Subject: Crop spraying quadcopter for the farm catalogue

Hello,

We sell equipment to small farms and spraying contractors through dealers and a printed catalogue. They keep asking for a remotely flown quadcopter that sprays pesticide on fields, grass and trees too small, steep or wet for a tractor. We expect to sell 200 a year. It should be a mid-priced product: cost matters, but not ahead of reliability.

It must carry 10 litres (10 kg) of spray, fly for 10 minutes with that load, and be able to spray the whole tank in one flight. Take-off mass has to stay under 25 kg, because our customers' licence class ends there. A crew of two takes it out in a van. Packed, with the propellers off, it must fit in a space 650 mm square and 750 mm high.

It works outdoors in the wet, in its own spray mist, and lands on rough ground. The landing gear must take three times the loaded weight, shared evenly, without lasting damage. The crew must be able to clean the tank's strainer in the field without tools, and nothing may start turning while they change batteries.

Dealers stock two fittings that we want to keep: the canister cap with DIN 51 thread for filling, and G1/4 connectors for the tank's outlet.

We are a small farm machinery workshop with good metalworking and some plastics. We can't laminate carbon fibre, and 200 a year won't pay for injection moulds. Final assembly is done at a bench with hand tools, so please keep special jigs to a minimum.

Regards,
Product manager

The designer's answer:

**1. What the brief asks in newtons and watts**

I budget 14.5 kg for the aircraft with its batteries. With 10 kg of spray it takes off at 24.5 kg.

- Hover thrust per rotor: 24.5 × 9.81 / 4 = 60 N. For climbing and gusts I want about twice that, 120 N.
- Landing load per foot: 3 × 60 = 180 N.

**2. Propellers sized by the battery**

A 30 inch propeller sweeps 0.456 m². Ideal hover power is 60 N × √(60 / (2 × 1.225 × 0.456)) = 440 W. At about 65% overall efficiency each rotor draws 675 W, so the four draw 2,700 W.

Two 6-cell, 12 Ah packs in series hold 44.4 V × 12 Ah = 533 Wh. Ten minutes takes 450 Wh, and pump, lights and electronics about 13 Wh more: 87% in all. With 24 inch propellers the power rises by a quarter and ten minutes needs about 575 Wh, more than the packs hold.

In series the hover current is 61 A. In parallel it would be 122 A, with heavier leads and plugs.

The motors sit 700 mm from the centre. Neighbours are 990 mm apart, which leaves 228 mm between discs.

**3. Direct-drive motors**

At 3,000 rpm and 75% rotor efficiency, each shaft needs 440 / 0.75 / 314 = 1.9 N·m. The bought outrunner is rated at 2.5 N·m, with 4.5 N·m at peak, so no reducer is needed. Its two 12 × 24 × 6 mm bearings carry the thrust. The 80 A controllers see bursts of 48 A.

**4. Arms that fold down, not sideways**

An arm reaches 550 mm beyond its hinge. Folded sideways, its tip would lie 550 mm to one side of the centre, and the frame takes at least 200 mm on the other: 750 mm in all. Folded down beside the tank, the aircraft is 584 mm square and 676 mm high, and stands on its tube ends.

The hinge pin lies 22 mm under the tube's axis, so thrust and landing loads both press the tongue against the fork. A sprung plunger locks the arm spread or folded.

- Peak moment at the hinge: 120 N × 0.5 m = 60 N·m.
- Pressure on the stop acts about 25 mm over the pin, so the pin carries 2.4 kN. In double shear that is 43 MPa, easy for hardened 420 stainless.
- The tube is 25 × 1.5 mm in 6061-T6, which the workshop can saw and mill itself. At the socket's mouth, 120 N × 443 mm / 614 mm³ = 87 MPa, about a third of yield.

Three motor wires, a light lead and a hose run inside each tube. Over the hinge they form a loop about a third longer than its span, which folding draws out.

**5. Legs that are their own springs**

Each leg is a 24 × 5 mm strip of 7075-T6 hung from its arm, with the foot 128 mm outboard of the pivot. A leg from the frame's rim to the same foot would have 1.8 times that lever.

At 180 N, the strip sees 218 MPa where it leaves the knuckle. Even if the whole moment reached the screw holes, it would be 360 MPa, against a yield of about 500. With 1.8 times the lever, that worst case would pass yield.

The strip is cut along the grain and bent on a 30 mm radius, because this alloy cracks in tight bends. Left down, the leg would strike the tank as its arm folds. So it first folds 60 degrees outward, and a detent pin locks both positions.

**6. A wide, low tank**

A 324 mm bowl has about 794 cm² inside, so 10 litres stand some 126 mm deep on average. A 200 mm canister would need 318 mm, and much longer legs. The bowl hangs on the centreline, so the balance holds as it empties.

It is rotationally moulded in HDPE, which needs only a simple mould. The filler thread and the sump are turned and spin-welded on. Metal sleeves pass through slotted lugs, so the bolts clamp metal and the plastic can shrink and grow.

**7. Spray from under the rotors**

A boom would be one more thing to fold. Instead each motor's clamps also hold a nozzle, and the downwash carries the spray down. Four size 01 tips give 1.6 L/min at 3 bar, so 10 litres last 6.3 minutes. The bought diaphragm pump gives up to 5 L/min and 3.5 bar.

**8. A two-deck frame under cloth**

One plate would take the arms' moment in bending. Two 2 mm plates, 46 mm apart, take it as push and pull, and house the pump and most of the electronics between them. The pump's head rises through a notch in the upper plate. Each arm root is held by eight M4 screws.

The distribution board and flight controller sit in a sealed printed box. A membrane vent lets the barometer read outside air. The speed controllers are potted and lie outside the box.

A moulded shell would need another large mould. A coated cloth cover is shaped over simple forms, and hooks under the lower plate with elastic cords.

**9. Making it at 200 a year**

- Laser-cut: plates, tray, box lid, washers, pads, seals and gasket.
- Laser-cut and bent: legs, sensor and nozzle brackets.
- Milled 6061: roots, sockets, clamps, cheeks, knuckles and motor plates. Leg and motor clamps share one shape.
- Turned: spacers, pins, hangers, filler ring, sump, strainer housing and its cap. The sump is then milled.
- Powder-printed PA12: electronics box and battery divider, which need no tool.
- Moulded: tank and rubber feet.
- Sawn and milled: arm tubes.
- Etched and soldered: distribution board.
- Shaped and sewn: cover.
- Bought: motors, propellers, controllers, batteries, pump, meter, nozzles, sensors, locks, bushes and fittings.

**10. Assembly and service**

Parts reach the bench with their holes drilled, their nuts, standoffs and bushes pressed in, and the tank's fittings welded on.

1. Screw roots and spacers to the lower plate. Fit brackets, fuse, box, board, controllers, pump and meter, and lay wires and hoses while it is open.
2. Close the frame with the upper plate.
3. Bond and pin each tube in its socket. Add clamps and leg, pull the bundle through, then fit motor and nozzle.
4. Pin the arms to the roots.
5. Equip the welded tank, and bolt it underneath.
6. Close the box through the hatch, and fit divider and antenna.
7. Fit the batteries, and check rotation and spray without propellers. Then unplug the batteries, and fit cover and propellers.

Later, a key reaches the screws of controllers and pump through holes in the upper plate, and they come out sideways.

**11. Check against the brief**

| Target | Verdict |
|---|---|
| 10 litres, 10 kg | Met if it is filled standing level: 10 litres then reach about 5 mm under the filler's lip |
| 10 minutes loaded | Not shown: 87% of the packs on paper, while lithium packs are usually drained by 80% at most. Keeping that reserve needs larger packs, whose weight must come out of the 0.5 kg mass margin; to be worked out, then tested |
| Whole tank in one flight | 6.3 minutes by calculation; to be tested |
| Under 25 kg | 24.5 kg by estimate; to be weighed |
| 650 mm square, 750 mm high | Met: 584 and 676 mm, propellers off |
| Landing at three times the weight | Met by calculation; drop test to follow |
| Rough ground | 40 mm free under sump and strainer housing with the legs unloaded, less as they give under the aircraft's weight and in a landing; to be tested |
| Wet and spray | To be tested |
| Strainer without tools | Met on paper: the crew pull its housing out of the outlet, which seals itself, and turn it open by hand. A strainer in the sump would pour pesticide over the hands unless the tank was drained first. About 30 ml still runs from hose and housing, to be caught in a cup. The reach under the bowl, the grip in wet gloves, and whether grit can keep the outlet from sealing are to be tested |
| Nothing starts during battery changes | Not met yet: a latching switch under the hem has the flight controller hold back rotors and pump, but the crew must press it first. A link plug between the packs, reached through a flap in the cover, must bar both battery plugs, so that neither can be drawn or pushed in until the current is cut. Its place is still to be worked out: a socket as deep as the batteries' would leave only 17 mm free over the fuse, and its leads bend on 25 mm |
| DIN 51 cap, G1/4 outlet | G1/4 met; the filler's thread is to be tried with a stock cap |
| 200 a year, hand tools | Met: no injection moulds or laminating. Spin welding and pressed-in nuts and bushes need machines, and some holes need drilling jigs, so suppliers and the machine shop do this work before final assembly |
| Middle price | Not costed; parts and working hours are to be priced before release |

The trade-offs I accept:

- The mass margin is 0.5 kg, so a spray mix 5% denser than water uses it up. Denser mixes must be filled by weight, to less than 10.5 kg minus whatever larger packs add.
- There is no spare rotor. A failed motor, or a blown 200 A main fuse, brings the aircraft down. Bursts reach 193 A. A fuse carries its rated current for hours and these last seconds, so it should hold; that is still to be tried with the fuse hot. The flight controller therefore holds the aircraft to 6 m/s and to 5 m over crop or trees, and stops all rotors within 0.3 s of losing one. Until then three rotors at full thrust can add 360 N / 14.5 kg × 0.3 s = 7.4 m/s to an empty aircraft. Thrown at 13.4 m/s from 13 m up, over trees 5 m tall, it lands within 32 m on level ground and 44 m down a 30 degree slope. So its satellite fence lies 50 m inside ground cleared of people, crew included. The 0.3 s is still to be tested.
- Full thrust is available only on full packs.
- The motors rely on varnish and bearing lips against spray.
- Folding takes two people, because the legs ride on the arms. With propellers left on, the packed aircraft is about 760 mm square.
- If one foot takes a hard landing alone, 720 N × 121 mm / 100 mm³ = 870 MPa bends its strip for good. It is held by two screws, so it can be replaced.

Still open, and not yet in the model that follows:

- Holding up release: larger packs, link plug, pricing, and the trials of the hot main fuse and of the 0.3 s stop.

design.py (build123d, millimetres) builds the pieces and their assembly, and ends with product, the parts list, where each made piece names the folder of its shop programs. Its other words: bodies: what moves as one, the first standing still; joins: how the copies of a body hold; joints: a tree, each at 0 in the pose drawn; stops: copies that meet at the end of a range; cables: drawn only; order: each copy with the way it comes from, and how far; show: about six seconds of the product at work; carries: the load of its use; yearly: how many are made in a year; spec: the ratings, loads, sizes and flows of such a product; drives: what moves each axis; tools: tool points with their payload; balances: it walks, flies, swims or balances; tolerances: datums, sizes and fits that matter, by piece. Part 1 of 4:

FILE: design.py
"""Four-rotor crop sprayer with a 10 litre bowl tank, folding arms and a cloth cover."""
import functools
import math

from build123d import *


# Layout. Radii count from the centre, heights from the ground.
ROTOR_R, ARM_Z = 700, 264
NOSE, LEFT, TAIL, RIGHT = 135, 225, 315, 45  # bearings of the four bays between the arms
BLADE_ANGLES = (87, 0, 94, -4)
ROTOR_HANDS = (-1, 1, -1, 1)  # 1 turns anticlockwise from above
TAIL_SIDES = (-1, -1, 1, 1)  # the side of each arm that faces the tail
EDGE = 0.4  # broken edges and lead-ins
SOFT_GRIP, SEAL_SQUEEZE = 0.5, 0.3  # oversize of rubber that grips, and of gaskets
M3_CLEAR, M4_CLEAR, M5_CLEAR, WASHER_T = 3.4, 4.5, 5.5, 1

# Centre frame: two plates on four arm roots and eight spacers
PLATE_T, PLATE_SIDE, PLATE_CORNER, PLATE_END = 2, 174, 130, 189
ROOT_BELOW, ROOT_ABOVE = 31, 15
FLOOR_Z, ROOF_Z = ARM_Z - ROOT_BELOW, ARM_Z + ROOT_ABOVE
BELLY_Z, DECK_Z = FLOOR_Z - PLATE_T, ROOF_Z + PLATE_T
SPACER_D, SPACER_OUT, SPACER_ASIDE, SPACER_THREAD = 8, 163, 62, 10
WINDOW_D, WINDOW_OUT, HATCH_D = 56, 122, 136

# Arm hinge: the pin lies under the tube, so thrust presses the tongue on the fork's floor
HINGE_R, HINGE_DROP, ARM_FOLD = 200, 22, 90
HEEL = ROOT_BELOW - HINGE_DROP
CHEEK_T, FORK_GAP, FORK_PLAY, FORK_LEAD = 6, 32, 0.3, 0.8
FORK_W = FORK_GAP + 2 * CHEEK_T
ROOT_BACK, ROOT_NOSE, ROOT_SCREW_X, ROOT_SCREW_Y, ROOT_THREAD, TANK_THREAD = 38, 34, (-33, -22.5), 15.5, 9, 12
SPUR_T, SPUR_L, SPUR_PLAY = 8, 21, 0.5  # the folded tongue lies on the spur
WAY_W, WAY_FLOOR, WAY_EASE, WAY_SLOT_R = 18, 13, 3, 130  # open channel for hose and wires
LOCK_R, LOCK_HOLE, LOCK_NUT_AF, LOCK_NUT_T = 25, 5.3, 16, 5  # the plunger's knob stands outside the cloth
PIN_D, PIN_PLAY, PIN_HEAD_D, PIN_HEAD_T, PIN_END_PLAY, PIN_TIP, PIN_RELIEF = 6, 0.04, 10, 2, 0.3, 2, 0.2
CLIP_GROOVE_D, CLIP_D, CLIP_T, CLIP_GROOVE_W = 5, 11, 0.7, 0.8  # DIN 6799 size 5
BUSH_OD, BUSH_L, BUSH_FLANGE_D, BUSH_FLANGE_T = 8, 10, 12, 1
TONGUE_W = FORK_GAP - 2 * BUSH_FLANGE_T - FORK_PLAY
SLEEVE_D, SLEEVE_FROM, SLEEVE_TO, BOND_GAP = 29, 32, 57, 0.1

# Arm tube, its clamps and its light
TUBE_D, TUBE_WALL, TUBE_FROM, TUBE_TO = 25, 1.5, 218, 746
TUBE_BORE = TUBE_D - 2 * TUBE_WALL
TUBE_SLOT_R, TUBE_SLOT_L, TUBE_SLOT_W, SLOT_LIP = 708, 36, 14, 1.2  # wires leave upward, the hose downward
WIRE_PIERCE, HOSE_PIERCE = (718, 8, 12.8), (698, 11, 8)  # radius, length and width of the holes in the slots' grommets
GRIP_BORE, GRIP_L = 14, 20  # a rubber bush holds the bundle in the tube's mouth
LEG_GAP = 26
CLAMP_W, CLAMP_H, CLAMP_T, CLAMP_CORNER, CLAMP_SLIT, CLAMP_TENON = 40, 32, 9, 1.5, 1, 1
CLAMP_BORE, CLAMP_SCREW_Y = TUBE_D + 0.05, (LEG_GAP + CHEEK_T) / 2
LEG_CLAMP_R, MOTOR_CLAMP_X = (262.5, 306.5), 32.5
DOWEL_D, DOWEL_L, SOCKET_DOWEL_L, DOWEL_SEAT = 3, 8, 4, 3.1  # spring pins end flush with the tube's bore
SOCKET_DOWEL_R, CHEEK_DOWEL_R = 250, sum(LEG_CLAMP_R) / 2  # from the sides, where bending leaves the tube unstressed
MOTOR_DOWEL_R = (ROTOR_R - MOTOR_CLAMP_X, ROTOR_R + MOTOR_CLAMP_X)
LIGHT_FROM, LIGHT_L, LIGHT_W, LIGHT_T, LIGHT_LEDS = 350, 235, 10, 2.5, 14
LIGHT_HOLE_R, LIGHT_HOLE_D = 360, 4  # sealed by the strip's adhesive

# Leg
LEG_PIVOT_R, LEG_PIVOT_Z, LEG_SPLAY, LEG_FOLD = 291, 240, 25, 60
LEG_W, LEG_T, LEG_BEND_R, TOE_R = 24, 5, 30, 433  # cut along the grain; the spring alloy takes no tighter bend
LEG_SEAT, LEG_TOP, LEG_LAP_END, LEG_SCREW_AT, LEG_SCREW_Y, LAP_CORNER = 3, 14, 29, 19, 6, 1.5  # the strip's lap, from the pivot
KNUCKLE_R, KNUCKLE_TAIL, KNUCKLE_BACK = 7, 27, 20
KNUCKLE_W, LEG_FORK_W = LEG_GAP - 2 * BUSH_FLANGE_T - FORK_PLAY, LEG_GAP + 2 * CHEEK_T
LEG_LOCK_R, LEG_LOCK_ANGLE, LEG_LOCK_HOLE = 15, 232, 6.1  # detent pin, from the pivot
CHEEK_TOP, CHEEK_FOOT, CHEEK_HEEL, CHEEK_POINT = 36, 9.5, (-14, -18.5), (3, -18.5)
KNUCKLE_TOP = ARM_Z - CLAMP_H / 2 - LEG_PIVOT_Z
CHEEK_SEAT = KNUCKLE_TOP + CLAMP_TENON
FOOT_L, FOOT_W, FOOT_H, FOOT_CORNER = 29, 32, 14, 5
FOOT_R = TOE_R + 1 - FOOT_L / 2

# Motor plate and nozzle bracket
MOTOR_Z = 287
MOUNT_L, MOUNT_D, MOUNT_WEB, MOUNT_CORNER = 78, 58, 4, 4
MOUNT_T = MOTOR_Z - ARM_Z - CLAMP_H / 2
MOUNT_SLOT_L, MOUNT_SLOT_W = 52, 14
MOTOR_PCD, MOTOR_LEADS = 45, 20
POST_D, POST_BORE, POST_L = 5.4, 3.6, 10
SHEET_T, SHEET_BEND_R = 2, 2
BRACKET_DROP, BRACKET_SLOPE, BRACKET_FLAT, BRACKET_WAIST = 12, 40, 11, 24
BRACKET_EAR, BRACKET_EAR_CORNER = (CLAMP_T + 3, CLAMP_W + 4), 3
NOZZLE_THREAD, NOZZLE_HOLE = 12, 12.5
NOZZLE_Z = ARM_Z - CLAMP_H / 2 + CLAMP_TENON - POST_L - BRACKET_DROP - SHEET_T

# Outrunner 8120 and propeller 30 x 10
MOTOR_D, MOTOR_H, SKIRT_Z, PROP_SEAT, PROP_SEAT_D = 88, 36, 7, 38.5, 32
STATOR_D, STATOR_H, STATOR_Z, STATOR_SLOTS, MAGNETS, AIR_GAP, YOKE_T = 81, 20, 10, 36, 42, 0.4, 1.5
SHAFT_D, BEARING_D, BEARING_W, BEARING_Z, BEARING_TUBE_D = 12, 24, 6, (3, 24), 30  # bearings 6901
PILOT_D, PROP_PCD, HUB_D, HUB_T, PROP_WASHER_T = 10, 23, 38, 7, 2
BLADE_ROWS = [  # radius, chord, thickness, pitch angle, height over the hub's middle
    (13, 24, 6, 0, 0), (45, 31, 5.5, 4, 0), (75, 47, 5, 14, -1), (110, 56, 5, 16, -2), (160, 56, 4.5, 13.5, -2),
    (220, 50, 4, 10.5, -1.5), (285, 40, 3, 8, 0), (340, 28, 2, 7, 1), (368, 18, 1.5, 6, 1.5), (381, 7, 1, 6, 2)]

# Nozzle
STEM_D, STEM_L, VALVE_DROP, VALVE_D, VALVE_FROM, VALVE_TO = 19, 41, 24, 30, 13, 35
HOLDER_D, HOLDER_L, HOLDER_WINGS, TIP_DROP, NOZZLE_BORE, SPRAY_BAR = 27, 23, 34, 66, 4.5, 3
NOZZLE_STUD, NOZZLE_TAIL = 7, 17  # thread and hose tail, over the seat

# Tank, from its origin up
TANK_Z, TANK_D, TANK_H, TANK_WALL = 60, 324, 166, 3
DISH_FOOT, DISH_RIM, DISH_R, TANK_KNEE, TANK_SHOULDER = 10, 50, 300, 20, 10
BEAD_AT, BEAD_R, BEAD_DEPTH = 102, 20, 4  # stiffens the roof
NECK_BLEND, LUG_BLEND = 5, 3
LUG_R, LUG_D, LUG_Z, LUG_H, LUG_EDGE = 175, 36, 120, 22, 6
LUG_SLOT_L, LUG_SLOT_W, LUG_PLAY = 12, 9.6, 0.5  # the tank shrinks and grows along its slots
NECK_RISE, NECK_ROOT, NECK_L, NECK_HOLE = 40, (160, 105), 88, 46
NECK_D, NECK_PITCH, NECK_RING_L, NECK_BORE = 54, 4, 20, 38  # canister thread DIN 51
FLASH_TRAP = 3  # under the thread; the cap seals 4 short of the weld
SPIGOT_PLAY, THREAD_DEPTH = 0.1, 0.62  # of the welded rings; the depth in pitches
CAP_D, CAP_H, CAP_TOP, CAP_RIBS, GASKET_T = 63, 20, 2.5, 24, 1.5
SUMP_D, SUMP_FLATS, SUMP_HOLE, SUMP_BORE, SUMP_BORE_L, SUMP_EDGE = 48, 42, 30, 20, 23, 3
SUMP_ABOVE, SUMP_BELOW = 18, 12
SUMP_Z = TANK_Z + DISH_FOOT - SUMP_ABOVE
PORT_D, PORT_PITCH, PORT_L = 13.16, 1.337, 8  # G1/4
HOUSING_D, HOUSING_L, HOUSING_FLOOR, HOUSING_BORE, HOUSING_GAP, HOUSING_EDGE = 24, 40, 3, 8, 6, 1  # the gap leaves room to press the outlet's collar
HOUSING_THREAD, HOUSING_PITCH, HOUSING_THREAD_L = 18, 1.5, 11
STRAINER_CAP_H, STRAINER_CAP_TAIL, STRAINER_CAP_L, STRAINER_CAP_RELIEF = 5, 17, 10, 2.5
STRAINER_D, STRAINER_WAY, STRAINER_L, STRAINER_GRIP = 12, 16.5, 30, 5
FLOAT_OUT, FLOAT_HOLE, FLOAT_DROP, VENT_OUT, VENT_HOLE, VENT_H = 72, 20, 138, 132, 12, 20
HANGER_D, HANGER_SLEEVE_D, HANGER_SLEEVE_L = 14, 8, LUG_H + LUG_PLAY
HANGER_L = BELLY_Z - TANK_Z - LUG_Z

# Cover: rows of height, distance to the sides, reach of the corners and depth of the folds
CLOTH_T, ARM_GAP, CROWN_FOLDS, SKIRT_GATHERS = 1, 28, 12, 15
SEAM_Z, CORD_D, CORD_TUCK, HOOK_AT, HOOK_WIRE = 279, 3, 2, (182, 29), 2
CROWN_ROWS = [(SEAM_Z, 192, 230, 0), (284, 188, 225, 0), (290, 179, 213, 1), (297, 167, 199, 3), (306, 153, 180, 4), (319, 134, 154, 4), (332, 116, 135, 2),
              (344, 99, 118, 1), (351, 76, 87, 2), (358, 51, 55, 1), (364, 30, 31, 0), (367, 17, 17, 0), (368, 9, 9, 0)]
SKIRT_ROWS = [(SEAM_Z, 192, 230, 0), (267, 191, 228, 2), (255, 190, 224, 4), (243, 188, 216, 6), (232, 183, 204, 6), (224, 177, 195, 6)]

# Batteries on the deck
PACK_L, PACK_W, PACK_H, PACK_EDGE, PACK_GAP, PACK_PLAY = 184, 71, 61, 5, 12, 0.5
PAD_T, PAD_FROM = 1.5, 44
PACK_ASIDE, PACK_Z = (PACK_GAP + PACK_W) / 2, DECK_Z + PAD_T
STRAP_W, STRAP_T, STRAP_AT, STRAP_SLOT = 20, 1.2, 58, 3
DIVIDER_H, DIVIDER_WALL, DIVIDER_CELLS, STOP_T, STOP_W, DIVIDER_SCREW, DIVIDER_FOOT_T = 24, 2, 4, 4, 64, 102, 3
SOCKET_OUT, SOCKET_ASIDE, SOCKET_L, SOCKET_W, SOCKET_PINS, SOCKET_SCREWS = 118, 23, 42, 20, 21, 28
SOCKET_DROP, SOCKET_RISE, PACK_PLUG_H = 7, 4, 14
MAST_D, MAST_L, PUCK_D, PUCK_H, PUCK_LEAD, PUCK_LEAD_DOWN, MAST_INSERT = 10, 72, 52, 14, 20, 76, (5, 6)
RADIO_OUT, RADIO_SIZE, COMPASS_OUT, COMPASS_SIZE = 109, (22, 46, 12), 158, (24, 24, 7)
LEAD_HOLE, LEAD_BORE, DECK_LEAD, FLOOR_LEAD = 14, 10, (135, -26), (162, -34)  # the leads' plugs pass the grommets
KEY_HOLE, PLASTIC_THREAD = 7, 7

# The sealed box in the middle of the frame, and what it holds
BOARD_AF, BOARD_T, BOARD_STAND, BOARD_HOLE_R, STANDOFF_D = 100, 1.6, 8, 29, 4.2
BOARD_Z = BELLY_Z + BOARD_STAND
PARTS_Z = BOARD_Z + BOARD_T
TERMINAL_OUT, TERMINAL_ASIDE, TERMINAL_W, TERMINAL_H = 42, 10.5, 13, 9
TERMINAL_PITCH, TERMINAL_PINS, TERMINAL_HOLE, PIN_REACH = 2.54, 5, 1.5, 2.6  # as the terminal's and the socket's makers give them
LUG_T, LUG_W, BARREL_D, BARREL_FROM, BARREL_TO, TERMINAL_WASHER_T, MAIN_HOLE = 1.5, 12, 8.4, 8, 20, 1.6, 14
MAIN_Z = PARTS_Z + TERMINAL_H + BARREL_D / 2
XT60_SIZE, XT60_PINS, XT60_BACK, XT60_HOLE, XT60_SEAT, XT60_PLUG_L, PLUG_GRIP = (16, 15.5, 8), 7.2, 14, 2.7, 8, 15, 0.04
XT60_Z = PARTS_Z + XT60_SIZE[2] / 2
SMALL_PLUG_R, LIGHT_PLUG_Y, SMALL_PLUG_H, PUMP_PLUG_AT = 46.5, 12.5, 7, (44, -14)
PILLAR_L, DAMPER_D, DAMPER_H = 8, 8, 8
TRAY_Z = PARTS_Z + PILLAR_L + DAMPER_H
PILOT_W, PILOT_H, PILOT_PLUGS, PILOT_PLUG_L = 48, 13, (-13.5, -4.5, 4.5, 13.5), 5
PLUG_R, PLUG_Z = PILOT_W / 2 + PILOT_PLUG_L, TRAY_Z + SHEET_T + PILOT_H / 2
BOX_IN, BOX_WALL, BOX_H, BOX_FOOT, BOX_FOOT_T, BOX_PEG, PEG_HOLE = 52, 2.5, 39.5, 3, 1.5, 6, 6.4
BOX_OUT, RIM_Z = BOX_IN + BOX_WALL, FLOOR_Z + BOX_H
LID_T, LID_GAP, LID_FOAM, LID_SCREW_R, LID_EAR_D, LID_STOP_D, LID_INSERT = 1.5, 1, 1.5, 62.5, 9, 6, (4, 4)
BOX_VENT_HOLE, BOX_VENT_D, BOX_VENT_T = 12, 20, 0.3  # a membrane on the lid lets the barometer read the outside air
SEAL_W, SEAL_H, SEAL_WINDOW, SEAL_GRIP = 38, 34, (34, 7), 0.2
SEAL_Z = RIM_Z - SEAL_H / 2 - 1

# Between the plates, outside the box
FUSE_OUT, FUSE_SIZE, FUSE_SCREW_Y = 154, (22, 84, 22), 35
ESC_R, ESC_ASIDE, ESC_SIZE, ESC_SCREW, ESC_FLOOR = 107, 27, (70, 36, 20), 29, 3
ESC_SIDES = (1, -1, -1, 1)  # none lies in the pump's bay
PUMP_FROM, PUMP_ASIDE, PUMP_L, PUMP_W, PUMP_H, PUMP_MOTOR_D = 57, -8, 123, 76, 52, 42
PUMP_Z, PUMP_HEAD_AT, PUMP_PORT_AT, PUMP_PORT_Z = FLOOR_Z + 2, 84, 92, 27
PUMP_FEET_AT, PUMP_FEET_Y, PUMP_FOOT_T = (24, 70), 30, 6
PUMP_FEET = [(x, s * PUMP_FEET_Y) for x in PUMP_FEET_AT for s in (-1, 1)]
PUMP_SCREWS, PUMP_SCREW_SEAT = [(s * 18, z) for s in (-1, 1) for z in (8, 35)], 113
PUMP_FOOT_Z = FLOOR_Z + DAMPER_H - PUMP_Z
METER_ASIDE, METER_HOLE, METER_D, METER_BELOW, METER_SPOUT = -92, 14, 22, 24, 24
METER_LEVEL = PUMP_Z + PUMP_PORT_Z - FLOOR_Z
TEE_R, TEE_Z, TEE_REACH, TEE_D, TEE_BOSS = 100, ARM_Z + 2.3, 18, 13, 17
SUCTION_D, HOSE_D, VENT_HOSE_D, MAIN_D, WIRE_D, SIGNAL_D, COAX_D = 12, 8, 6, 8, 4, 2.5, 1.8
SPOUT_D, OUTLET_D, HOSE_LAP, HOSE_CLIP_W, HOSE_CLIP_T = 10.5, 6.5, 9, 6, 0.6

# Two brackets under the hem: the height sensor at the nose, the safety switch at the right, and an aerial on each
SONAR_OUT, SONAR_DROP, SONAR_WEB, SONAR_SCREW, SONAR_BRACKET_W, SONAR_HOLE = 182, 25, 165, (156, 7), 32, 12.5
WHIP_OUT, WHIP_HOLE, WHIP_THREAD, WHIP_PITCH, WHIP_STUD, WHIP_L, WHIP_TILT = 204, 6.5, 6.35, 0.706, 8, 70, 30  # SMA bulkhead, 1/4-36
SHELF_BAYS, SHELF_Z, SWITCH_L, SWITCH_TRAVEL = (NOSE, RIGHT), BELLY_Z - SONAR_DROP, 14, 2

# Bought fittings
PLUNGER_D, PLUNGER_PIN, PLUNGER_TRAVEL, PLUNGER_THREAD, PLUNGER_AF, PLUNGER_HEX, PLUNGER_KNOB, PLUNGER_KNOB_H = 10, 5, 5, 17, 13, 6, 21, 20
DETENT_GRIP, DETENT_TIP, DETENT_EYE_Z, DETENT_RING, DETENT_WIRE = 39, 7, 7.25, 20, 1.5
OUTLET_THREAD, OUTLET_HEX, OUTLET_HEX_H, OUTLET_L, OUTLET_BORE, OUTLET_GRIP = 7, 19, 7, 28, 8, 18

UP, DOWN = (Align.CENTER, Align.CENTER, Align.MIN), (Align.CENTER, Align.CENTER, Align.MAX)
ALONG_X, ALONG_Y, FLIP = Rot(0, 90, 0), Rot(-90, 0, 0), Rot(180, 0, 0)
SIDES = (-1, 1)


def sin(degrees):
    return math.sin(math.radians(degrees))


def cos(degrees):
    return math.cos(math.radians(degrees))


def turned(x, y, degrees):
    return x * cos(degrees) - y * sin(degrees), x * sin(degrees) + y * cos(degrees)


def round_corners(sketch, radii):
    """Rounds the corner of the sketch that lies at each point."""
    for point, radius in radii.items():
        fillet(sketch.vertices().sort_by_distance(point)[0], radius)


def rims(part, radius):
    return part.edges().filter_by(GeomType.CIRCLE).filter_by(lambda edge: abs(edge.radius - radius) < 1e-4)


def lathe_profile(points):
    """A half section through (radius, height) points, to be revolved about z."""
    with BuildSketch(Plane.XZ) as section:
        with BuildLine():
            Polyline(*points, close=True)
        make_face()
    return section.sketch


ARM_BEARINGS = (0, 90, 180, 270)
ROOT_SCREWS = [turned(HINGE_R + x, s * ROOT_SCREW_Y, arm) for arm in ARM_BEARINGS for x in ROOT_SCREW_X for s in SIDES]
SPACERS = [turned(SPACER_OUT, s * SPACER_ASIDE, bay) for bay in (NOSE, LEFT, TAIL, RIGHT) for s in SIDES]
LUGS = [turned(LUG_R, 0, arm) for arm in ARM_BEARINGS]
BOARD_HOLES = [turned(BOARD_HOLE_R, 0, arm) for arm in ARM_BEARINGS]
ESC_HOLES = [turned(ESC_R + s * ESC_SCREW, side * ESC_ASIDE, arm) for arm, side in zip(ARM_BEARINGS, ESC_SIDES) for s in SIDES]
PUMP_HOLES = [turned(PUMP_FROM + x, PUMP_ASIDE + y, LEFT) for x, y in PUMP_FEET]
SONAR_HOLES = [turned(SONAR_SCREW[0], s * SONAR_SCREW[1], bay) for bay in SHELF_BAYS for s in SIDES]
SOCKET_HOLES = [turned(SOCKET_OUT + e * SOCKET_SCREWS / 2, s * SOCKET_ASIDE, TAIL) for s in SIDES for e in SIDES]
FUSE_HOLES = [turned(FUSE_OUT, s * FUSE_SCREW_Y, TAIL) for s in SIDES]
TEE_HOLES = [turned(TEE_R + TEE_BOSS, 0, arm) for arm in ARM_BEARINGS]
HOOK_HOLES = [turned(HOOK_AT[0], s * HOOK_AT[1], arm) for arm in ARM_BEARINGS for s in SIDES]
LID_HOLES = [turned(LID_SCREW_R, 0, arm - 22.5) for arm in ARM_BEARINGS]
BOX_PEGS = [turned(BOX_OUT + BOX_FOOT + 1, 0, bay) for bay in (NOSE, TAIL)]
DIVIDER_HOLES = [turned(DIVIDER_SCREW, 0, bay) for bay in (NOSE, TAIL)]
METER_AT = turned(PUMP_FROM + PUMP_PORT_AT, METER_ASIDE, LEFT)
DECK_LEADS, FLOOR_LEADS = ([turned(*spot, bay) for bay in SHELF_BAYS] for spot in (DECK_LEAD, FLOOR_LEAD))
LEG_LOCKS = [turned(LEG_LOCK_R, 0, LEG_LOCK_ANGLE - fold) for fold in (0, LEG_FOLD)]  # the knuckle's holes: leg down, leg folded
ARM_LOCKS = [Pos(0, 0, -HINGE_DROP) * Rot(0, -fold, 0) * Pos(LOCK_R, 0, 0) for fold in (0, ARM_FOLD)]  # the tongue's holes: spread, folded
TERMINAL_GRID = (TERMINAL_PITCH, TERMINAL_PITCH, TERMINAL_PINS, TERMINAL_PINS)
MOTOR_HOLES = [turned(MOTOR_PCD / 2, 0, 45 + a) for a in ARM_BEARINGS]
CLAMP_HOLES = [(e * MOTOR_CLAMP_X, s * CLAMP_SCREW_Y) for e in SIDES for s in SIDES]
PROP_HOLES = [turned(PROP_PCD / 2, 0, 45 + a) for a in ARM_BEARINGS]


# Centre frame

def plate_outline():
    with BuildSketch() as outline:
        RectangleRounded(2 * PLATE_SIDE, 2 * PLATE_SIDE, PLATE_CORNER, rotation=NOSE)
        Rectangle(2 * PLATE_END, 2 * PLATE_END, mode=Mode.INTERSECT)
        with Locations(*ROOT_SCREWS, *SPACERS):
            Circle(M4_CLEAR / 2, mode=Mode.SUBTRACT)
    return outline.sketch


def make_lower_plate():
    with BuildPart() as plate:
        with BuildSketch():
            add(plate_outline())
            for d, places in (
                    (M5_CLEAR, LUGS), (M3_CLEAR, FUSE_HOLES + HOOK_HOLES), (STANDOFF_D, BOARD_HOLES + SONAR_HOLES + ESC_HOLES + PUMP_HOLES), (PEG_HOLE, BOX_PEGS),
                    (METER_HOLE + 0.4, [METER_AT]), (LEAD_HOLE, FLOOR_LEADS), (WINDOW_D, [turned(WINDOW_OUT, 0, NOSE)]),
                    (FLOAT_HOLE + 8, [turned(FLOAT_OUT, 0, RIGHT), turned(VENT_OUT, 0, RIGHT)])):
                with Locations(*places):
                    Circle(d / 2, mode=Mode.SUBTRACT)
            with PolarLocations(HINGE_R - HEEL - SPUR_T - SPUR_PLAY, 4):  # notches for the roots' spurs
                Rectangle(2 * SPUR_T, FORK_W + 2 * SPUR_PLAY, align=(Align.MIN, Align.CENTER), mode=Mode.SUBTRACT)
        extrude(amount=PLATE_T)
    return plate.part


def make_upper_plate():
    with BuildPart() as plate:
        with BuildSketch():
            add(plate_outline())
            for d, places in (
                    (HATCH_D, [(0, 0)]), (M3_CLEAR, SOCKET_HOLES + TEE_HOLES), (STANDOFF_D, DIVIDER_HOLES), (LEAD_HOLE, DECK_LEADS),
                    (KEY_HOLE, ESC_HOLES + PUMP_HOLES)):  # a key reaches the speed controllers' and the pump's screws
                with Locations(*places):
                    Circle(d / 2, mode=Mode.SUBTRACT)
            with PolarLocations(PLATE_END, 4):  # the bundles' loops rise through these
                SlotOverall(2 * (PLATE_END - WAY_SLOT_R), WAY_W + 2, mode=Mode.SUBTRACT)
            with Locations(Rot(0, 0, TAIL)):
                with Locations((HATCH_D / 2, 0)):  # the satellite antenna's lead
                    SlotOverall(2 * (PUCK_LEAD_DOWN - HATCH_D / 2) + PACK_GAP, PACK_GAP, mode=Mode.SUBTRACT)
                with Locations(*[(SOCKET_OUT, s * SOCKET_ASIDE) for s in SIDES]):  # battery sockets
                    RectangleRounded(SOCKET_W + 0.6, SOCKET_L + 0.6, 2, mode=Mode.SUBTRACT)
                with GridLocations(2 * STRAP_AT, 2 * PACK_W + PACK_GAP + STRAP_T, 2, 2):  # strap slots
                    SlotOverall(STRAP_W + 4, STRAP_SLOT, mode=Mode.SUBTRACT)
            with Locations(Rot(0, 0, LEFT) * Pos(PUMP_FROM + PUMP_L, PUMP_ASIDE)):  # room for the pump's head
                RectangleRounded(2 * (PUMP_L - PUMP_HEAD_AT + 3), PUMP_H + 6, 4, mode=Mode.SUBTRACT)
        extrude(amount=PLATE_T)
    return plate.part


def make_frame_spacer():
    length = ROOF_Z - FLOOR_Z
    with BuildPart() as pillar:
        Cylinder(SPACER_D / 2, length, align=UP)
        chamfer(pillar.edges().filter_by(GeomType.CIRCLE), EDGE)
        with Locations(FLIP, Pos(0, 0, length)):
            Hole(2, SPACER_THREAD)  # M4
    return pillar.part


def root_outline(seat_corner=0):
    """seat_corner: the radius between the lower plate's seat and the spur."""
    spur, spur_end, nose_top = -HEEL - SPUR_T, -ROOT_BELOW - SPUR_L, HEEL - HINGE_DROP
    corners = {(-ROOT_BACK, -ROOT_BELOW): 0, (spur, -ROOT_BELOW): seat_corner, (spur, spur_end): 1, (-HEEL, spur_end): 1, (-HEEL, -ROOT_BELOW): 9,
               (ROOT_NOSE, -ROOT_BELOW): 6, (ROOT_NOSE, nose_top): 6, (LOCK_R - 4, nose_top): 10, (-HEEL / 2, ROOT_ABOVE): 6, (-ROOT_BACK, ROOT_ABOVE): 0}
    with BuildSketch() as outline:
        Polygon(*corners, align=None)
        round_corners(outline, {corner: radius for corner, radius in corners.items() if radius})
    return outline.sketch


ROOT_THREADS = [(x, s * ROOT_SCREW_Y) for x in ROOT_SCREW_X for s in SIDES]
TANK_BOLT = (LUG_R - HINGE_R, 0)


def make_arm_root():
    """Origin on the arm's axis, over the hinge pin."""
    with BuildPart() as root:
        extrude(Plane.XZ * root_outline(), FORK_W / 2, both=True)
        with BuildSketch() as fork:
            side, mouth = FORK_GAP / 2, ROOT_NOSE - FORK_LEAD
            Polygon((-HEEL, -side), (mouth, -side), (mouth + 2, -side - 2), (mouth + 2, side + 2), (mouth, side), (-HEEL, side), align=None)
        extrude(fork.sketch, 2 * ROOT_BELOW, both=True, mode=Mode.SUBTRACT)
        with Locations((0, 0, -WAY_FLOOR)):  # the channel
            Box(3 * ROOT_BACK, WAY_W, 2 * ROOT_BELOW, align=UP, mode=Mode.SUBTRACT)
        with Locations(Pos(0, 0, -HINGE_DROP) * ALONG_Y):
            Hole(PIN_D / 2)
        with Locations(Pos(LOCK_R, -FORK_W / 2, -HINGE_DROP) * Rot(90, 0, 0)):
            Hole(PLUNGER_D / 2, CHEEK_T + 1)  # M10 x 1
        with Locations(Pos(0, 0, ROOT_ABOVE), Pos(0, 0, -ROOT_BELOW) * FLIP), Locations(*ROOT_THREADS):
            Hole(2, ROOT_THREAD)  # M4
        with Locations(Pos(*TANK_BOLT, -ROOT_BELOW) * FLIP):
            Hole(2.5, TANK_THREAD)  # M5, for the tank
    return root.part


def hinge_pin(width):
    """For a fork of that width. Origin under the head."""
    groove = width + PIN_END_PLAY
    with BuildPart() as pin:
        Cylinder(PIN_HEAD_D / 2, PIN_HEAD_T, align=UP)
        Cylinder((PIN_D - PIN_PLAY) / 2, groove + CLIP_GROOVE_W + PIN_TIP, align=DOWN)
        chamfer(pin.edges().group_by(Axis.Z)[0] + pin.edges().group_by(Axis.Z)[-1], EDGE)
        with BuildSketch(Plane.XY.offset(-groove)):
            Circle(PIN_D)
            Circle(CLIP_GROOVE_D / 2, mode=Mode.SUBTRACT)
        with BuildSketch():  # the grinding wheel's relief
            Circle(PIN_D)
            Circle(PIN_D / 2 - PIN_RELIEF, mode=Mode.SUBTRACT)
        extrude(amount=-CLIP_GROOVE_W, mode=Mode.SUBTRACT)
    return pin.part


def make_hinge_pin():
    return hinge_pin(FORK_W)


def make_leg_pin():
    return hinge_pin(LEG_FORK_W)


def bent_strip(points, width, thickness, radius):
    """Sheet bent along the (x, z) corners of its middle line."""
    with BuildPart() as strip:
        with BuildLine(Plane.XZ) as middle:
            FilletPolyline(*points, radius=radius + thickness / 2)
        with BuildSketch(Plane(middle.wire() @ 0, x_dir=(0, 1, 0), z_dir=middle.wire() % 0)):
            Rectangle(width, thickness)
        sweep(path=middle.wire())
    return strip.part


SONAR_LINE = [(SONAR_SCREW[0] - 6, -SHEET_T / 2), (SONAR_WEB, -SHEET_T / 2), (SONAR_WEB, SHEET_T / 2 - SONAR_DROP), (WHIP_OUT + 7, SHEET_T / 2 - SONAR_DROP)]


def make_sensor_bracket():
    """Origin at the frame's centre, on the lower plate's underside."""
    with BuildPart() as bracket:
        add(bent_strip(SONAR_LINE, SONAR_BRACKET_W, SHEET_T, SHEET_BEND_R))
        with Locations(*[(SONAR_SCREW[0], s * SONAR_SCREW[1]) for s in SIDES]):
            Hole(M3_CLEAR / 2)
        with Locations((SONAR_OUT, 0)):
            Hole(SONAR_HOLE / 2)
        with Locations((WHIP_OUT, 0)):
            Hole(WHIP_HOLE / 2)
    return bracket.part


def make_controller_tray():
    with BuildPart() as tray:
        with BuildSketch():
            RectangleRounded(PILOT_W + 2, PILOT_W + 2, 3)
            with PolarLocations(0, 2, angular_range=180):  # ears
                SlotCenterToCenter(2 * BOARD_HOLE_R, 12)
            with Locations(*BOARD_HOLES):
                Circle(M3_CLEAR / 2, mode=Mode.SUBTRACT)
            Circle(PILOT_W / 4, mode=Mode.SUBTRACT)
        extrude(amount=SHEET_T)
    return tray.part


def make_battery_pad():
    """One under each end of a pack, beside the hatch. Origin at the frame's centre."""
    with BuildPart() as pad:
        with BuildSketch() as outline:
            with Locations((PAD_FROM, PACK_ASIDE)):
                Rectangle(PACK_L / 2 - PAD_FROM - 2, PACK_W - 4, align=(Align.MIN, Align.CENTER))
            Circle(HATCH_D / 2 + 1, mode=Mode.SUBTRACT)
            fillet(outline.vertices(), 3)
            with Locations(turned(ESC_R - ESC_SCREW, -ESC_ASIDE, 45)):
                Circle(KEY_HOLE / 2, mode=Mode.SUBTRACT)
        extrude(amount=PAD_T)
    return pad.part


def make_battery_divider():
    """Keeps the packs apart, stops their ends and carries the satellite antenna. Origin on the deck, x toward the tail."""
    half = PACK_L / 2 + PACK_PLAY
    cell = (half - MAST_D / 2) / DIVIDER_CELLS
    with BuildPart() as divider:
        with BuildSketch() as plan:
            Rectangle(2 * half, PACK_GAP)
            with GridLocations(2 * half + STOP_T, 0, 2, 1):  # end stops
                Rectangle(STOP_T, STOP_W)
            fillet(plan.vertices(), 1.5)
            with GridLocations(half + MAST_D / 2, 0, 2, 1), GridLocations(cell, 0, DIVIDER_CELLS, 1):  # the antenna's plug passes a cell
                RectangleRounded(cell - DIVIDER_WALL, PACK_GAP - 2 * DIVIDER_WALL, 1, mode=Mode.SUBTRACT)
        extrude(amount=DIVIDER_H)
        with BuildSketch():  # feet
            with PolarLocations(DIVIDER_SCREW, 2):
                Circle(PACK_GAP / 2)
                Rectangle(DIVIDER_SCREW - half - 1, PACK_GAP, align=(Align.MAX, Align.CENTER))
                Circle(M3_CLEAR / 2, mode=Mode.SUBTRACT)
        extrude(amount=DIVIDER_FOOT_T)
        Cylinder(MAST_D / 2, MAST_L, align=UP)
        with Locations((0, 0, MAST_L)):
            Hole(MAST_INSERT[0] / 2, MAST_INSERT[1] + 2)
    return divider.part


def octagon(reach):
    with BuildSketch() as shape:
        RegularPolygon(reach, 8, major_radius=False, rotation=22.5)
    return shape.sketch


def box_rim():
    with BuildSketch() as rim:
        add(octagon(BOX_OUT))
        add(octagon(BOX_IN), mode=Mode.SUBTRACT)
    return rim.sketch


def make_electronics_box():
    """A wall round board and flight controller, bonded with sealant to the lower plate, which is its floor and heat sink. Origin on that plate."""
    with BuildPart() as box:
        extrude(box_rim(), BOX_H)
        with BuildSketch():
            add(octagon(BOX_OUT + BOX_FOOT))
            add(octagon(BOX_IN), mode=Mode.SUBTRACT)
        extrude(amount=BOX_FOOT_T)
        with Locations(*BOX_PEGS):
            Cylinder(BOX_PEG, BOX_PEG, align=UP)
            Cylinder(BOX_PEG / 2, PLATE_T, align=DOWN)
        with Locations(*[(x, y, BOX_H) for x, y in LID_HOLES]):  # ears, whose bosses limit the gasket's squeeze
            Cylinder(LID_EAR_D / 2, LID_EAR_D, align=DOWN)
            Cylinder(LID_STOP_D / 2, LID_GAP, align=UP)
        with Locations(*[(x, y, BOX_H + LID_GAP) for x, y in LID_HOLES]):
            Hole(LID_INSERT[0] / 2, LID_INSERT[1] + 2)
        with PolarLocations(BOX_IN, 4):  # windows for the plugs
            with Locations((0, 0, XT60_Z - FLOOR_Z)):
                Box(3 * BOX_WALL, XT60_SIZE[1] + 1.5, XT60_SIZE[2] + 1.5, mode=Mode.SUBTRACT)
            with Locations((0, 0, PLUG_Z - FLOOR_Z)):
                Box(3 * BOX_WALL, *SEAL_WINDOW, mode=Mode.SUBTRACT)
        with Locations(*[Rot(0, 0, TAIL) * Pos(BOX_OUT, s * TERMINAL_ASIDE, MAIN_Z - FLOOR_Z) * ALONG_X for s in SIDES]):
            Hole(MAIN_HOLE / 2, 2 * BOX_WALL)
    return box.part


def make_box_lid():
    with BuildPart() as lid:
        with BuildSketch() as outline:
            add(octagon(BOX_OUT + 1))
            with Locations(*LID_HOLES):
                Circle(LID_EAR_D / 2)
            fillet(outline.vertices().filter_by(lambda v: math.hypot(v.X, v.Y) < LID_SCREW_R), 2)
            with Locations(*LID_HOLES):
                Circle(M3_CLEAR / 2, mode=Mode.SUBTRACT)
            Circle(BOX_VENT_HOLE / 2, mode=Mode.SUBTRACT)
        extrude(amount=LID_T)
    return lid.part


def make_lid_gasket():
    with BuildPart() as gasket:
        with BuildSketch():
            add(octagon(BOX_OUT))
            add(octagon(BOX_IN - 1), mode=Mode.SUBTRACT)
        extrude(amount=LID_FOAM)
    return gasket.part


def make_cable_seal():
    """Closes one side's windows round a speed controller's plug and four leads. x runs along the wall, y up."""
    with BuildPart() as seal:
        with BuildSketch():
            RectangleRounded(SEAL_W, SEAL_H, 2)
            with Locations((0, XT60_Z - SEAL_Z)):
                Rectangle(XT60_SIZE[1] - 2 * SEAL_GRIP, XT60_SIZE[2] - 2 * SEAL_GRIP, mode=Mode.SUBTRACT)
            with Locations(*[(y, PLUG_Z - SEAL_Z) for y in PILOT_PLUGS]):  # each hole is slit for its lead's plug
                Circle(SIGNAL_D / 2, mode=Mode.SUBTRACT)
        extrude(amount=PAD_T)
    return seal.part


def make_power_board():
    with BuildPart() as board:
        with BuildSketch():
            add(octagon(BOARD_AF / 2))
            with Locations(*BOARD_HOLES):
                Circle(1.6, mode=Mode.SUBTRACT)
            with PolarLocations(BOARD_AF / 2 - XT60_BACK, 4), GridLocations(0, XT60_PINS, 1, 2):
                Circle(XT60_HOLE / 2, mode=Mode.SUBTRACT)
            with Locations(*[Rot(0, 0, TAIL) * Pos(TERMINAL_OUT, s * TERMINAL_ASIDE) for s in SIDES]), GridLocations(*TERMINAL_GRID):
                Circle(TERMINAL_HOLE / 2, mode=Mode.SUBTRACT)
        extrude(amount=BOARD_T)
    return board.part


# Arm

def tongue_outline():
    with BuildSketch() as outline:
        with Locations((-HEEL, -ROOT_BELOW)):
            Rectangle(HEEL + SLEEVE_FROM, ROOT_BELOW + ROOT_ABOVE, align=Align.MIN)
        round_corners(outline, {(-HEEL, -ROOT_BELOW): HEEL})
    return outline.sketch


def way_section():
    """The tongue's channel, open at the top."""
    with BuildSketch(Plane.YZ) as section:
        with Locations((0, ROOT_ABOVE)):
            SlotOverall(2 * (ROOT_ABOVE + WAY_FLOOR), WAY_W, rotation=90)
    return section.sketch


WAY_END = TUBE_FROM - HINGE_R + 1


def make_arm_socket():
    """Origin as the root's. The tongue's back stops the arm level, its underside stops it folded, and the plunger rides on its side from hole to hole."""
    with BuildPart() as socket:
        extrude(Plane.XZ * tongue_outline(), TONGUE_W / 2, both=True)
        with BuildSketch(Plane.YZ.offset(SLEEVE_FROM)):
            Circle(SLEEVE_D / 2)
        extrude(amount=SLEEVE_TO - SLEEVE_FROM)
        with Locations(Pos(SLEEVE_TO, 0, 0) * ALONG_X):
            Hole((TUBE_D + BOND_GAP) / 2, HINGE_R + SLEEVE_TO - TUBE_FROM)
        chamfer(socket.faces().sort_by(Axis.X)[-1].edges(), EDGE)
        with Locations(Pos(-HEEL, 0, WAY_W / 2 - WAY_FLOOR) * ALONG_X):  # eases the edge that the folded bundle passes
            Cone(WAY_W / 2 + WAY_EASE, WAY_W / 2 - 1, WAY_EASE + 1, align=UP, mode=Mode.SUBTRACT)
        extrude(Pos(WAY_END, 0, 0) * way_section(), -WAY_END - HEEL, mode=Mode.SUBTRACT)
        with Locations(Pos(0, 0, -HINGE_DROP) * ALONG_Y):
            Hole(BUSH_OD / 2)
        with Locations(*[place * Pos(0, -TONGUE_W / 2, 0) * Rot(90, 0, 0) for place in ARM_LOCKS]):
            Hole(LOCK_HOLE / 2, PLUNGER_TRAVEL + 2)
        with Locations(Pos(SOCKET_DOWEL_R - HINGE_R, 0, 0) * ALONG_Y):
            Hole(DOWEL_D / 2)
    return socket.part


def make_arm_tube():
    """Origin at the inner end. Top and bottom are alike, so that the light's hole may face either way."""
    with BuildPart() as tube:
        with BuildSketch(Plane.YZ):
            Circle(TUBE_D / 2)
            Circle(TUBE_BORE / 2, mode=Mode.SUBTRACT)
        extrude(amount=TUBE_TO - TUBE_FROM)
        with BuildSketch():
            with Locations((TUBE_SLOT_R - TUBE_FROM, 0)):
                SlotOverall(TUBE_SLOT_L, TUBE_SLOT_W)
            with Locations(*[(r - TUBE_FROM, 0) for r in MOTOR_DOWEL_R]):
                Circle(DOWEL_SEAT / 2)
        extrude(amount=TUBE_D, both=True, mode=Mode.SUBTRACT)
        with Locations(*[Pos(r - TUBE_FROM, 0, 0) * ALONG_Y for r in (SOCKET_DOWEL_R, CHEEK_DOWEL_R)]):
            Hole(DOWEL_SEAT / 2)
        with Locations(Pos(LIGHT_HOLE_R - TUBE_FROM, TUBE_D / 2, 0) * ALONG_Y):
            CounterSinkHole(LIGHT_HOLE_D / 2, LIGHT_HOLE_D / 2 + 2 * EDGE, 2 * TUBE_WALL, 90)
    return tube.part


def make_tube_clamp():
    """Green at the legs, black at the motors. The screw on the slit side draws it shut, and the tenon spaces the leg's cheeks."""
    with BuildPart() as clamp:
        with BuildSketch(Plane.YZ):
            RectangleRounded(CLAMP_W, CLAMP_H, CLAMP_CORNER)
            Circle(CLAMP_BORE / 2, mode=Mode.SUBTRACT)
            with Locations(*[(s * (LEG_GAP + CLAMP_W) / 2, -CLAMP_H / 2) for s in SIDES]):
                Rectangle(CLAMP_W, 2 * CLAMP_TENON, mode=Mode.SUBTRACT)
        extrude(amount=CLAMP_T / 2, both=True)
        chamfer(rims(clamp, CLAMP_BORE / 2), EDGE)
        Box(2 * CLAMP_T, CLAMP_W, CLAMP_SLIT, align=(Align.CENTER, Align.MIN, Align.CENTER), mode=Mode.SUBTRACT)
        with Locations(*[(0, s * CLAMP_SCREW_Y) for s in SIDES]):
            Hole(M3_CLEAR / 2)
        Cylinder(DOWEL_D / 2, CLAMP_H, align=UP, mode=Mode.SUBTRACT)
    return clamp.part


def mount_outline():
    with BuildSketch() as outline:
        RectangleRounded(MOUNT_L, CLAMP_W + 2, MOUNT_CORNER)
        Circle(MOUNT_D / 2)
        fillet(outline.vertices().filter_by(lambda v: abs(v.X) < MOUNT_D / 2), 8)
    return outline.sketch


def make_motor_plate():
    """A bridge from clamp to clamp. Origin in the middle of the motor's seat."""
    with BuildPart() as plate:
        extrude(mount_outline(), -MOUNT_T)
        with Locations((0, 0, -MOUNT_WEB)):
            Box(2 * MOTOR_CLAMP_X - CLAMP_T, 2 * MOUNT_D, MOUNT_T, align=DOWN, mode=Mode.SUBTRACT)
        with BuildSketch():
            SlotOverall(MOUNT_SLOT_L, MOUNT_SLOT_W)
        extrude(amount=-MOUNT_T, mode=Mode.SUBTRACT)
        with Locations(*MOTOR_HOLES):
            Hole(M4_CLEAR / 2)
        with Locations(*CLAMP_HOLES):
            Hole(1.5)  # M3
        with Locations(*[(s * MOTOR_CLAMP_X, 0) for s in SIDES]):
            Hole(DOWEL_SEAT / 2)
    return plate.part


BRACKET_KNEE = BRACKET_FLAT + BRACKET_DROP * cos(BRACKET_SLOPE) / sin(BRACKET_SLOPE)
BRACKET_LINE = [(s * x, SHEET_T / 2 + z) for s in SIDES for x, z in [(BRACKET_FLAT, 0), (BRACKET_KNEE, BRACKET_DROP), (MOTOR_CLAMP_X, BRACKET_DROP)][::s]]


def make_nozzle_bracket():
    """Origin on the nozzle's seat."""
    with BuildPart() as bracket:
        add(bent_strip(BRACKET_LINE, BRACKET_WAIST, SHEET_T, SHEET_BEND_R))
        with BuildSketch(Plane.XY.offset(BRACKET_DROP)):
            with Locations(*[(s * MOTOR_CLAMP_X, 0) for s in SIDES]):
                RectangleRounded(*BRACKET_EAR, BRACKET_EAR_CORNER)  # ears under the clamps
        extrude(amount=SHEET_T)
        with Locations(*CLAMP_HOLES):
            Hole(POST_D / 2)  # for the clinched spacers
        Hole(NOZZLE_HOLE / 2)
    return bracket.part


def make_propeller_washer():
    with BuildPart() as washer:
        with BuildSketch():
            Circle(PROP_SEAT_D / 2 + 1)
            Circle(PILOT_D / 2 + 0.2, mode=Mode.SUBTRACT)
            with Locations(*PROP_HOLES):
                Circle(M3_CLEAR / 2, mode=Mode.SUBTRACT)
        extrude(amount=PROP_WASHER_T)
    return washer.part


# Leg. Origin of cheek, knuckle and strip on the pivot.

def on_leg(down, out):
    """(x, z) of a point that lies so far down the leg and so far outboard of the pivot."""
    return turned(out, -down, LEG_SPLAY)


def cheek_outline():
    inner, outer = (r - LEG_PIVOT_R for r in LEG_CLAMP_R)
    back, front, foot = inner - CLAMP_T / 2, outer + CLAMP_T / 2, CHEEK_SEAT - CHEEK_FOOT
    wall = inner + CLAMP_T / 2 + 1.6, outer - CLAMP_T / 2 - 1.6
    corners = {(back, CHEEK_SEAT): 0.5, (back, foot): 1, (wall[0], foot): 4, CHEEK_HEEL: 6, CHEEK_POINT: 4, (9, -8): 8, (9, foot): 1.6, (front, foot): 1,
               (front, CHEEK_SEAT): 0.5, (wall[1], CHEEK_SEAT): 1.6, (wall[1], CHEEK_TOP): 2, (wall[0], CHEEK_TOP): 2, (wall[0], CHEEK_SEAT): 1.6}
    with BuildSketch() as outline:
        Polygon(*corners, align=None)
        round_corners(outline, corners)
    return outline.sketch


CHEEK_DOWEL = (CHEEK_DOWEL_R - LEG_PIVOT_R, 0, ARM_Z - LEG_PIVOT_Z)


def make_leg_cheek():
    with BuildPart() as cheek:
        extrude(Plane.XZ * cheek_outline(), CHEEK_T / 2, both=True)
        with Locations(ALONG_Y):
            Hole(PIN_D / 2)
        with Locations(Pos(LEG_LOCKS[0][0], 0, LEG_LOCKS[0][1]) * ALONG_Y):
            Hole(LEG_LOCK_HOLE / 2)
        with Locations(Pos(*CHEEK_DOWEL) * ALONG_Y):
            Hole(DOWEL_D / 2)
        with Locations(*[(r - LEG_PIVOT_R, 0, 0) for r in LEG_CLAMP_R]):
            Hole(1.5)  # M3
    return cheek.part


def knuckle_outline():
    shoulder = LEG_TOP - LAP_CORNER
    corners = {(-KNUCKLE_TAIL, KNUCKLE_TOP): 0.5, (-KNUCKLE_TAIL, 0): 7, on_leg(shoulder, -KNUCKLE_BACK): 6, on_leg(shoulder, -LEG_SEAT): LAP_CORNER,
               on_leg(LEG_LAP_END, -LEG_SEAT): 0.5, on_leg(LEG_LAP_END, 2): 3, on_leg(LEG_SCREW_AT + 2, KNUCKLE_R): 8, on_leg(-4.5, KNUCKLE_R): 7,
               (-KNUCKLE_R, KNUCKLE_TOP): 20}
    with BuildSketch() as outline:
        Polygon(*corners, align=None)
        round_corners(outline, corners)
    return outline.sketch


def make_leg_knuckle():
    """Its tail meets the inner clamp when the leg is down. The detent pin has a hole for that place and one for the folded leg."""
    with BuildPart() as knuckle:
        extrude(Plane.XZ * knuckle_outline(), KNUCKLE_W / 2, both=True)
        with Locations(ALONG_Y):
            Hole(BUSH_OD / 2)
        with Locations(*[Pos(x, 0, z) * ALONG_Y for x, z in LEG_LOCKS]):
            Hole(LEG_LOCK_HOLE / 2)
        with Locations(*LEG_SCREWS):
            Hole(2)  # M4
    return knuckle.part


LEG_SCREWS = [Rot(0, -LEG_SPLAY, 0) * Pos(-LEG_SEAT - LEG_T, s * LEG_SCREW_Y, -LEG_SCREW_AT) * Rot(0, -90, 0) for s in SIDES]
SOLE = FOOT_H / 2 - LEG_PIVOT_Z
LEG_START = on_leg(LEG_TOP, -LEG_SEAT - LEG_T / 2)
LEG_LINE = [LEG_START, (LEG_START[0] + (LEG_START[1] - SOLE) * sin(LEG_SPLAY) / cos(LEG_SPLAY), SOLE), (TOE_R - LEG_PIVOT_R, SOLE)]


def make_leg():
    """The aircraft's landing spring."""
    with BuildPart() as leg:
        add(bent_strip(LEG_LINE, LEG_W, LEG_T, LEG_BEND_R))
        with Locations(*LEG_SCREWS):
            Hole(M4_CLEAR / 2, LEG_T + 1)
    return leg.part


def make_foot():
    """A rubber sleeve, stretched over the toe."""
    with BuildPart() as foot:
        with BuildSketch(Plane.YZ):
            RectangleRounded(FOOT_W, FOOT_H, FOOT_CORNER)
        extrude(amount=FOOT_L / 2, both=True)
        fillet(foot.edges().filter_by(Axis.X, reverse=True), 2)
        with Locations((LEG_PIVOT_R - FOOT_R, 0, -SOLE)):  # the slot follows the end of the bend
            add(bent_strip([*LEG_LINE[:2], (LEG_LINE[2][0] + FOOT_L, SOLE)], LEG_W - 2 * SOFT_GRIP, LEG_T - SOFT_GRIP, LEG_BEND_R + SOFT_GRIP / 2), mode=Mode.SUBTRACT)
    return foot.part


# Tank. Origin on its axis, 10 under the sump's seat.

NECK_PLANE = Plane(Vector(*turned(NECK_ROOT[0], 0, TAIL), NECK_ROOT[1]), x_dir=(*turned(0, 1, TAIL), 0), z_dir=(*turned(cos(NECK_RISE), 0, TAIL), sin(NECK_RISE)))


@functools.cache
def tank_body(wall=0):
    """The tank's outside, or with wall the room in it."""
    r, top = TANK_D / 2 - wall, TANK_H - wall
    throat, rim = (SUMP_D / 2, DISH_FOOT + wall), (r, DISH_RIM + 0.55 * wall)
    with BuildPart() as body:
        with BuildSketch(Plane.XZ) as section:
            with BuildLine():
                Polyline(rim, (r, top), (0, top), (0, throat[1]), throat)
                RadiusArc(throat, rim, wall - DISH_R)
            make_face()
            with Locations((BEAD_AT, TANK_H + BEAD_R - BEAD_DEPTH)):
                Circle(BEAD_R + wall, mode=Mode.SUBTRACT)
            fillet(section.vertices().filter_by(lambda v: abs(v.X - BEAD_AT) < BEAD_R), TANK_SHOULDER - wall)
            round_corners(section, {rim: TANK_KNEE - wall, (r, top): TANK_SHOULDER - wall})
        revolve(axis=Axis.Z)
        with BuildSketch(NECK_PLANE.offset(NECK_L - wall)):
            Circle(NECK_D / 2 - wall)
        extrude(amount=-NECK_L - NECK_D / 2)
        fillet(body.edges(Select.NEW), NECK_BLEND + wall)
        with BuildPart(mode=Mode.PRIVATE) as lug:
            with BuildSketch(Plane.XY.offset(LUG_Z + wall)):
                with Locations((LUG_R - LUG_D / 2, 0)):
                    SlotCenterToCenter(LUG_D, LUG_D - 2 * wall)
            extrude(amount=LUG_H - 2 * wall)
            fillet(lug.edges().filter_by(Axis.Z, reverse=True), LUG_EDGE - wall)
        with PolarLocations(0, 4):
            add(lug.part)
        fillet(body.edges(Select.NEW), LUG_BLEND + wall)
        with BuildSketch(Plane.XY.offset(LUG_Z + LUG_H / 2)), PolarLocations(LUG_R, 4):  # bolt slots, moulded through the lugs
            SlotOverall(LUG_SLOT_L + 2 * wall, LUG_SLOT_W + 2 * wall)
        extrude(amount=LUG_H, both=True, mode=Mode.SUBTRACT)
    return body.part

TANK_OPENINGS = [
    (NECK_PLANE.offset(NECK_L).location, NECK_HOLE), (Pos(0, 0, DISH_FOOT) * FLIP, SUMP_HOLE),
    (Pos(*turned(FLOAT_OUT, 0, RIGHT), TANK_H), FLOAT_HOLE), (Pos(*turned(VENT_OUT, 0, RIGHT), TANK_H), VENT_HOLE)]


def make_tank():
    with BuildPart() as tank:
        add(tank_body())
        add(tank_body(TANK_WALL), mode=Mode.SUBTRACT)
        for place, d in TANK_OPENINGS:
            with Locations(place):
                Hole(d / 2, 2 * TANK_WALL)
    return tank.part


def make_filler_ring():
    """A male thread, spin-welded to the tank. Origin on its seat, with the spigot in the tank's wall."""
    depth = THREAD_DEPTH * NECK_PITCH
    with BuildPart() as fitting:
        with Locations((0, 0, FLASH_TRAP)):
            Cylinder(NECK_D / 2, NECK_RING_L - FLASH_TRAP, align=UP)
        chamfer(fitting.edges().group_by(Axis.Z)[-1], depth)
        Cylinder(NECK_D / 2 - depth, FLASH_TRAP, align=UP)
        Cylinder((NECK_HOLE - SPIGOT_PLAY) / 2, TANK_WALL, align=DOWN)
        Hole(NECK_BORE / 2)
    return fitting.part


def make_sump():
    """Spin-welded under the tank and stopped with its outlet toward the meter. Origin on the outlet's axis, which points along +x."""
    with BuildPart() as sump:
        with Locations((0, 0, -SUMP_BELOW)):
            Cylinder(SUMP_D / 2, SUMP_BELOW + SUMP_ABOVE, align=UP)
        chamfer(sump.edges().group_by(Axis.Z)[0], SUMP_EDGE)
        with Locations((0, 0, SUMP_ABOVE)):
            Cylinder((SUMP_HOLE - SPIGOT_PLAY) / 2, TANK_WALL, align=UP)
        Box(SUMP_FLATS, 2 * SUMP_D, 2 * SUMP_D, mode=Mode.INTERSECT)
        with Locations((0, 0, SUMP_ABOVE + TANK_WALL)):
            Hole(SUMP_BORE / 2, SUMP_BORE_L)
        with Locations(Pos(SUMP_FLATS / 2, 0, 0) * ALONG_X):
            Hole(PORT_D / 2, SUMP_FLATS / 2)  # G1/4
    return sump.part


def make_tank_hanger():
    """Its sleeve passes through the lug, so that the bolt clamps metal. Origin at the lower end."""
    with BuildPart() as hanger:
        Cylinder(HANGER_SLEEVE_D / 2, HANGER_SLEEVE_L, align=UP)
        with Locations((0, 0, HANGER_SLEEVE_L)):
            Cylinder(HANGER_D / 2, HANGER_L - HANGER_SLEEVE_L, align=UP)
        chamfer(hanger.edges().group_by(Axis.Z)[0] + hanger.edges().group_by(Axis.Z)[-1], EDGE)
        Hole(M5_CLEAR / 2)
    return hanger.part


def make_strainer_housing():
    """Its stem plugs into the sump's outlet. Pulled out, it is turned off its cap by hand. Origin on the cup's closed end, the stem toward -z."""
    with BuildPart() as housing:
        Cylinder(HOUSING_D / 2, HOUSING_L, align=UP)
        chamfer(housing.edges().group_by(Axis.Z)[0], HOUSING_EDGE)
        Cylinder(SUCTION_D / 2, HOUSING_GAP + OUTLET_GRIP - 1, align=DOWN)
        with Locations((0, 0, HOUSING_L)):
            CounterBoreHole(STRAINER_WAY / 2, HOUSING_THREAD / 2, HOUSING_THREAD_L, HOUSING_L - HOUSING_FLOOR)  # M18 x 1.5
        Hole(HOUSING_BORE / 2)
    return housing.part


def make_strainer_cap():
    """It stays on the hose and holds the strainer. Origin under the flange, the thread toward -z."""
    depth = THREAD_DEPTH * HOUSING_PITCH
    with BuildPart() as cap:
        Cylinder(HOUSING_D / 2, STRAINER_CAP_H, align=UP)
        chamfer(cap.edges().group_by(Axis.Z)[-1], HOUSING_EDGE)
        Cylinder(HOUSING_THREAD / 2 - depth, STRAINER_CAP_RELIEF, align=DOWN)
        with Locations((0, 0, -STRAINER_CAP_RELIEF)):
            Cylinder(HOUSING_THREAD / 2, STRAINER_CAP_L - STRAINER_CAP_RELIEF, align=DOWN)  # M18 x 1.5
        chamfer(cap.edges().group_by(Axis.Z)[0], depth)
        Cylinder(SPOUT_D / 2, STRAINER_CAP_TAIL, align=UP)
        with Locations(Pos(0, 0, -STRAINER_CAP_L) * FLIP):
            CounterBoreHole(HOUSING_BORE / 2, STRAINER_D / 2, STRAINER_GRIP)
    return cap.part


# Cloth cover. Origin on the centre, at the height of the seam.

def cover_reach(bearing, side, corner):
    """How far a rounded square with its corners over the arms reaches on that bearing."""
    off = abs((bearing + 45) % 90 - 45)
    radius = (math.sqrt(2) * side - corner) / (math.sqrt(2) - 1)
    centre = corner - radius
    flat = side / cos(45 - off)
    if flat * sin(45 - off) <= side - radius:
        return flat
    return centre * cos(off) + math.sqrt(radius ** 2 - (centre * sin(off)) ** 2)


def lining(rows):
    """The rows of the cloth's inner face. Each keeps its height."""
    inner = []
    for k, (z, side, corner, folds) in enumerate(rows):
        a, b = rows[max(k - 1, 0)], rows[min(k + 1, len(rows) - 1)]
        rise = abs(b[0] - a[0])
        inner.append((z, side - CLOTH_T * math.hypot(1, (b[1] - a[1]) / rise), corner - CLOTH_T * math.hypot(1, (b[2] - a[2]) / rise), folds))
    return inner


@functools.cache
def crown_body(inside=False):
    rows = lining(CROWN_ROWS)[:-6] + [(z - CLOTH_T, *rest) for z, *rest in CROWN_ROWS[-6:]] if inside else CROWN_ROWS
    count = 6 * CROWN_FOLDS
    with BuildPart() as body:
        for z, side, corner, folds in rows:
            bearings = [360 * k / count for k in range(count)]
            points = [turned(cover_reach(b, side, corner) - folds * sin(CROWN_FOLDS * b / 2) ** 2, 0, b) for b in bearings]
            with BuildSketch(Plane.XY.offset(z - SEAM_Z)):
                make_face(Edge.make_spline(points, periodic=True, parameters=list(range(count + 1))))
        loft()
    return body.part


def make_cover_crown():
    with BuildPart() as crown:
        add(crown_body())
        add(crown_body(inside=True), mode=Mode.SUBTRACT)
    return crown.part


def skirt_line(row, gap=ARM_GAP):
    """One row of a skirt, from the gap at one arm to the gap at the next, with its gathers."""
    _, side, corner, gathers = row
    first, count = math.degrees(math.asin(gap / corner)), 6 * SKIRT_GATHERS
    points = []
    for k in range(count + 1):
        t = k / count
        bearing = first + (90 - 2 * first) * t
        wave = sin(180 * SKIRT_GATHERS * t + 35 * sin(720 * t)) ** 2
        points.append(turned(cover_reach(bearing, side, corner) - gathers * wave, 0, bearing))
    points[0], points[-1] = (points[0][0], gap), (gap, points[-1][1])
    return Edge.make_spline(points, parameters=list(range(count + 1)))


def make_cover_skirt():
    with BuildPart() as skirt:
        for outer, inner in zip(SKIRT_ROWS, lining(SKIRT_ROWS)):
            face, back = skirt_line(outer), skirt_line(inner)
            with BuildSketch(Plane.XY.offset(outer[0] - SEAM_Z)):
                make_face([face, Edge.make_line(face @ 1, back @ 1), back, Edge.make_line(back @ 0, face @ 0)])
        loft()
    return skirt.part
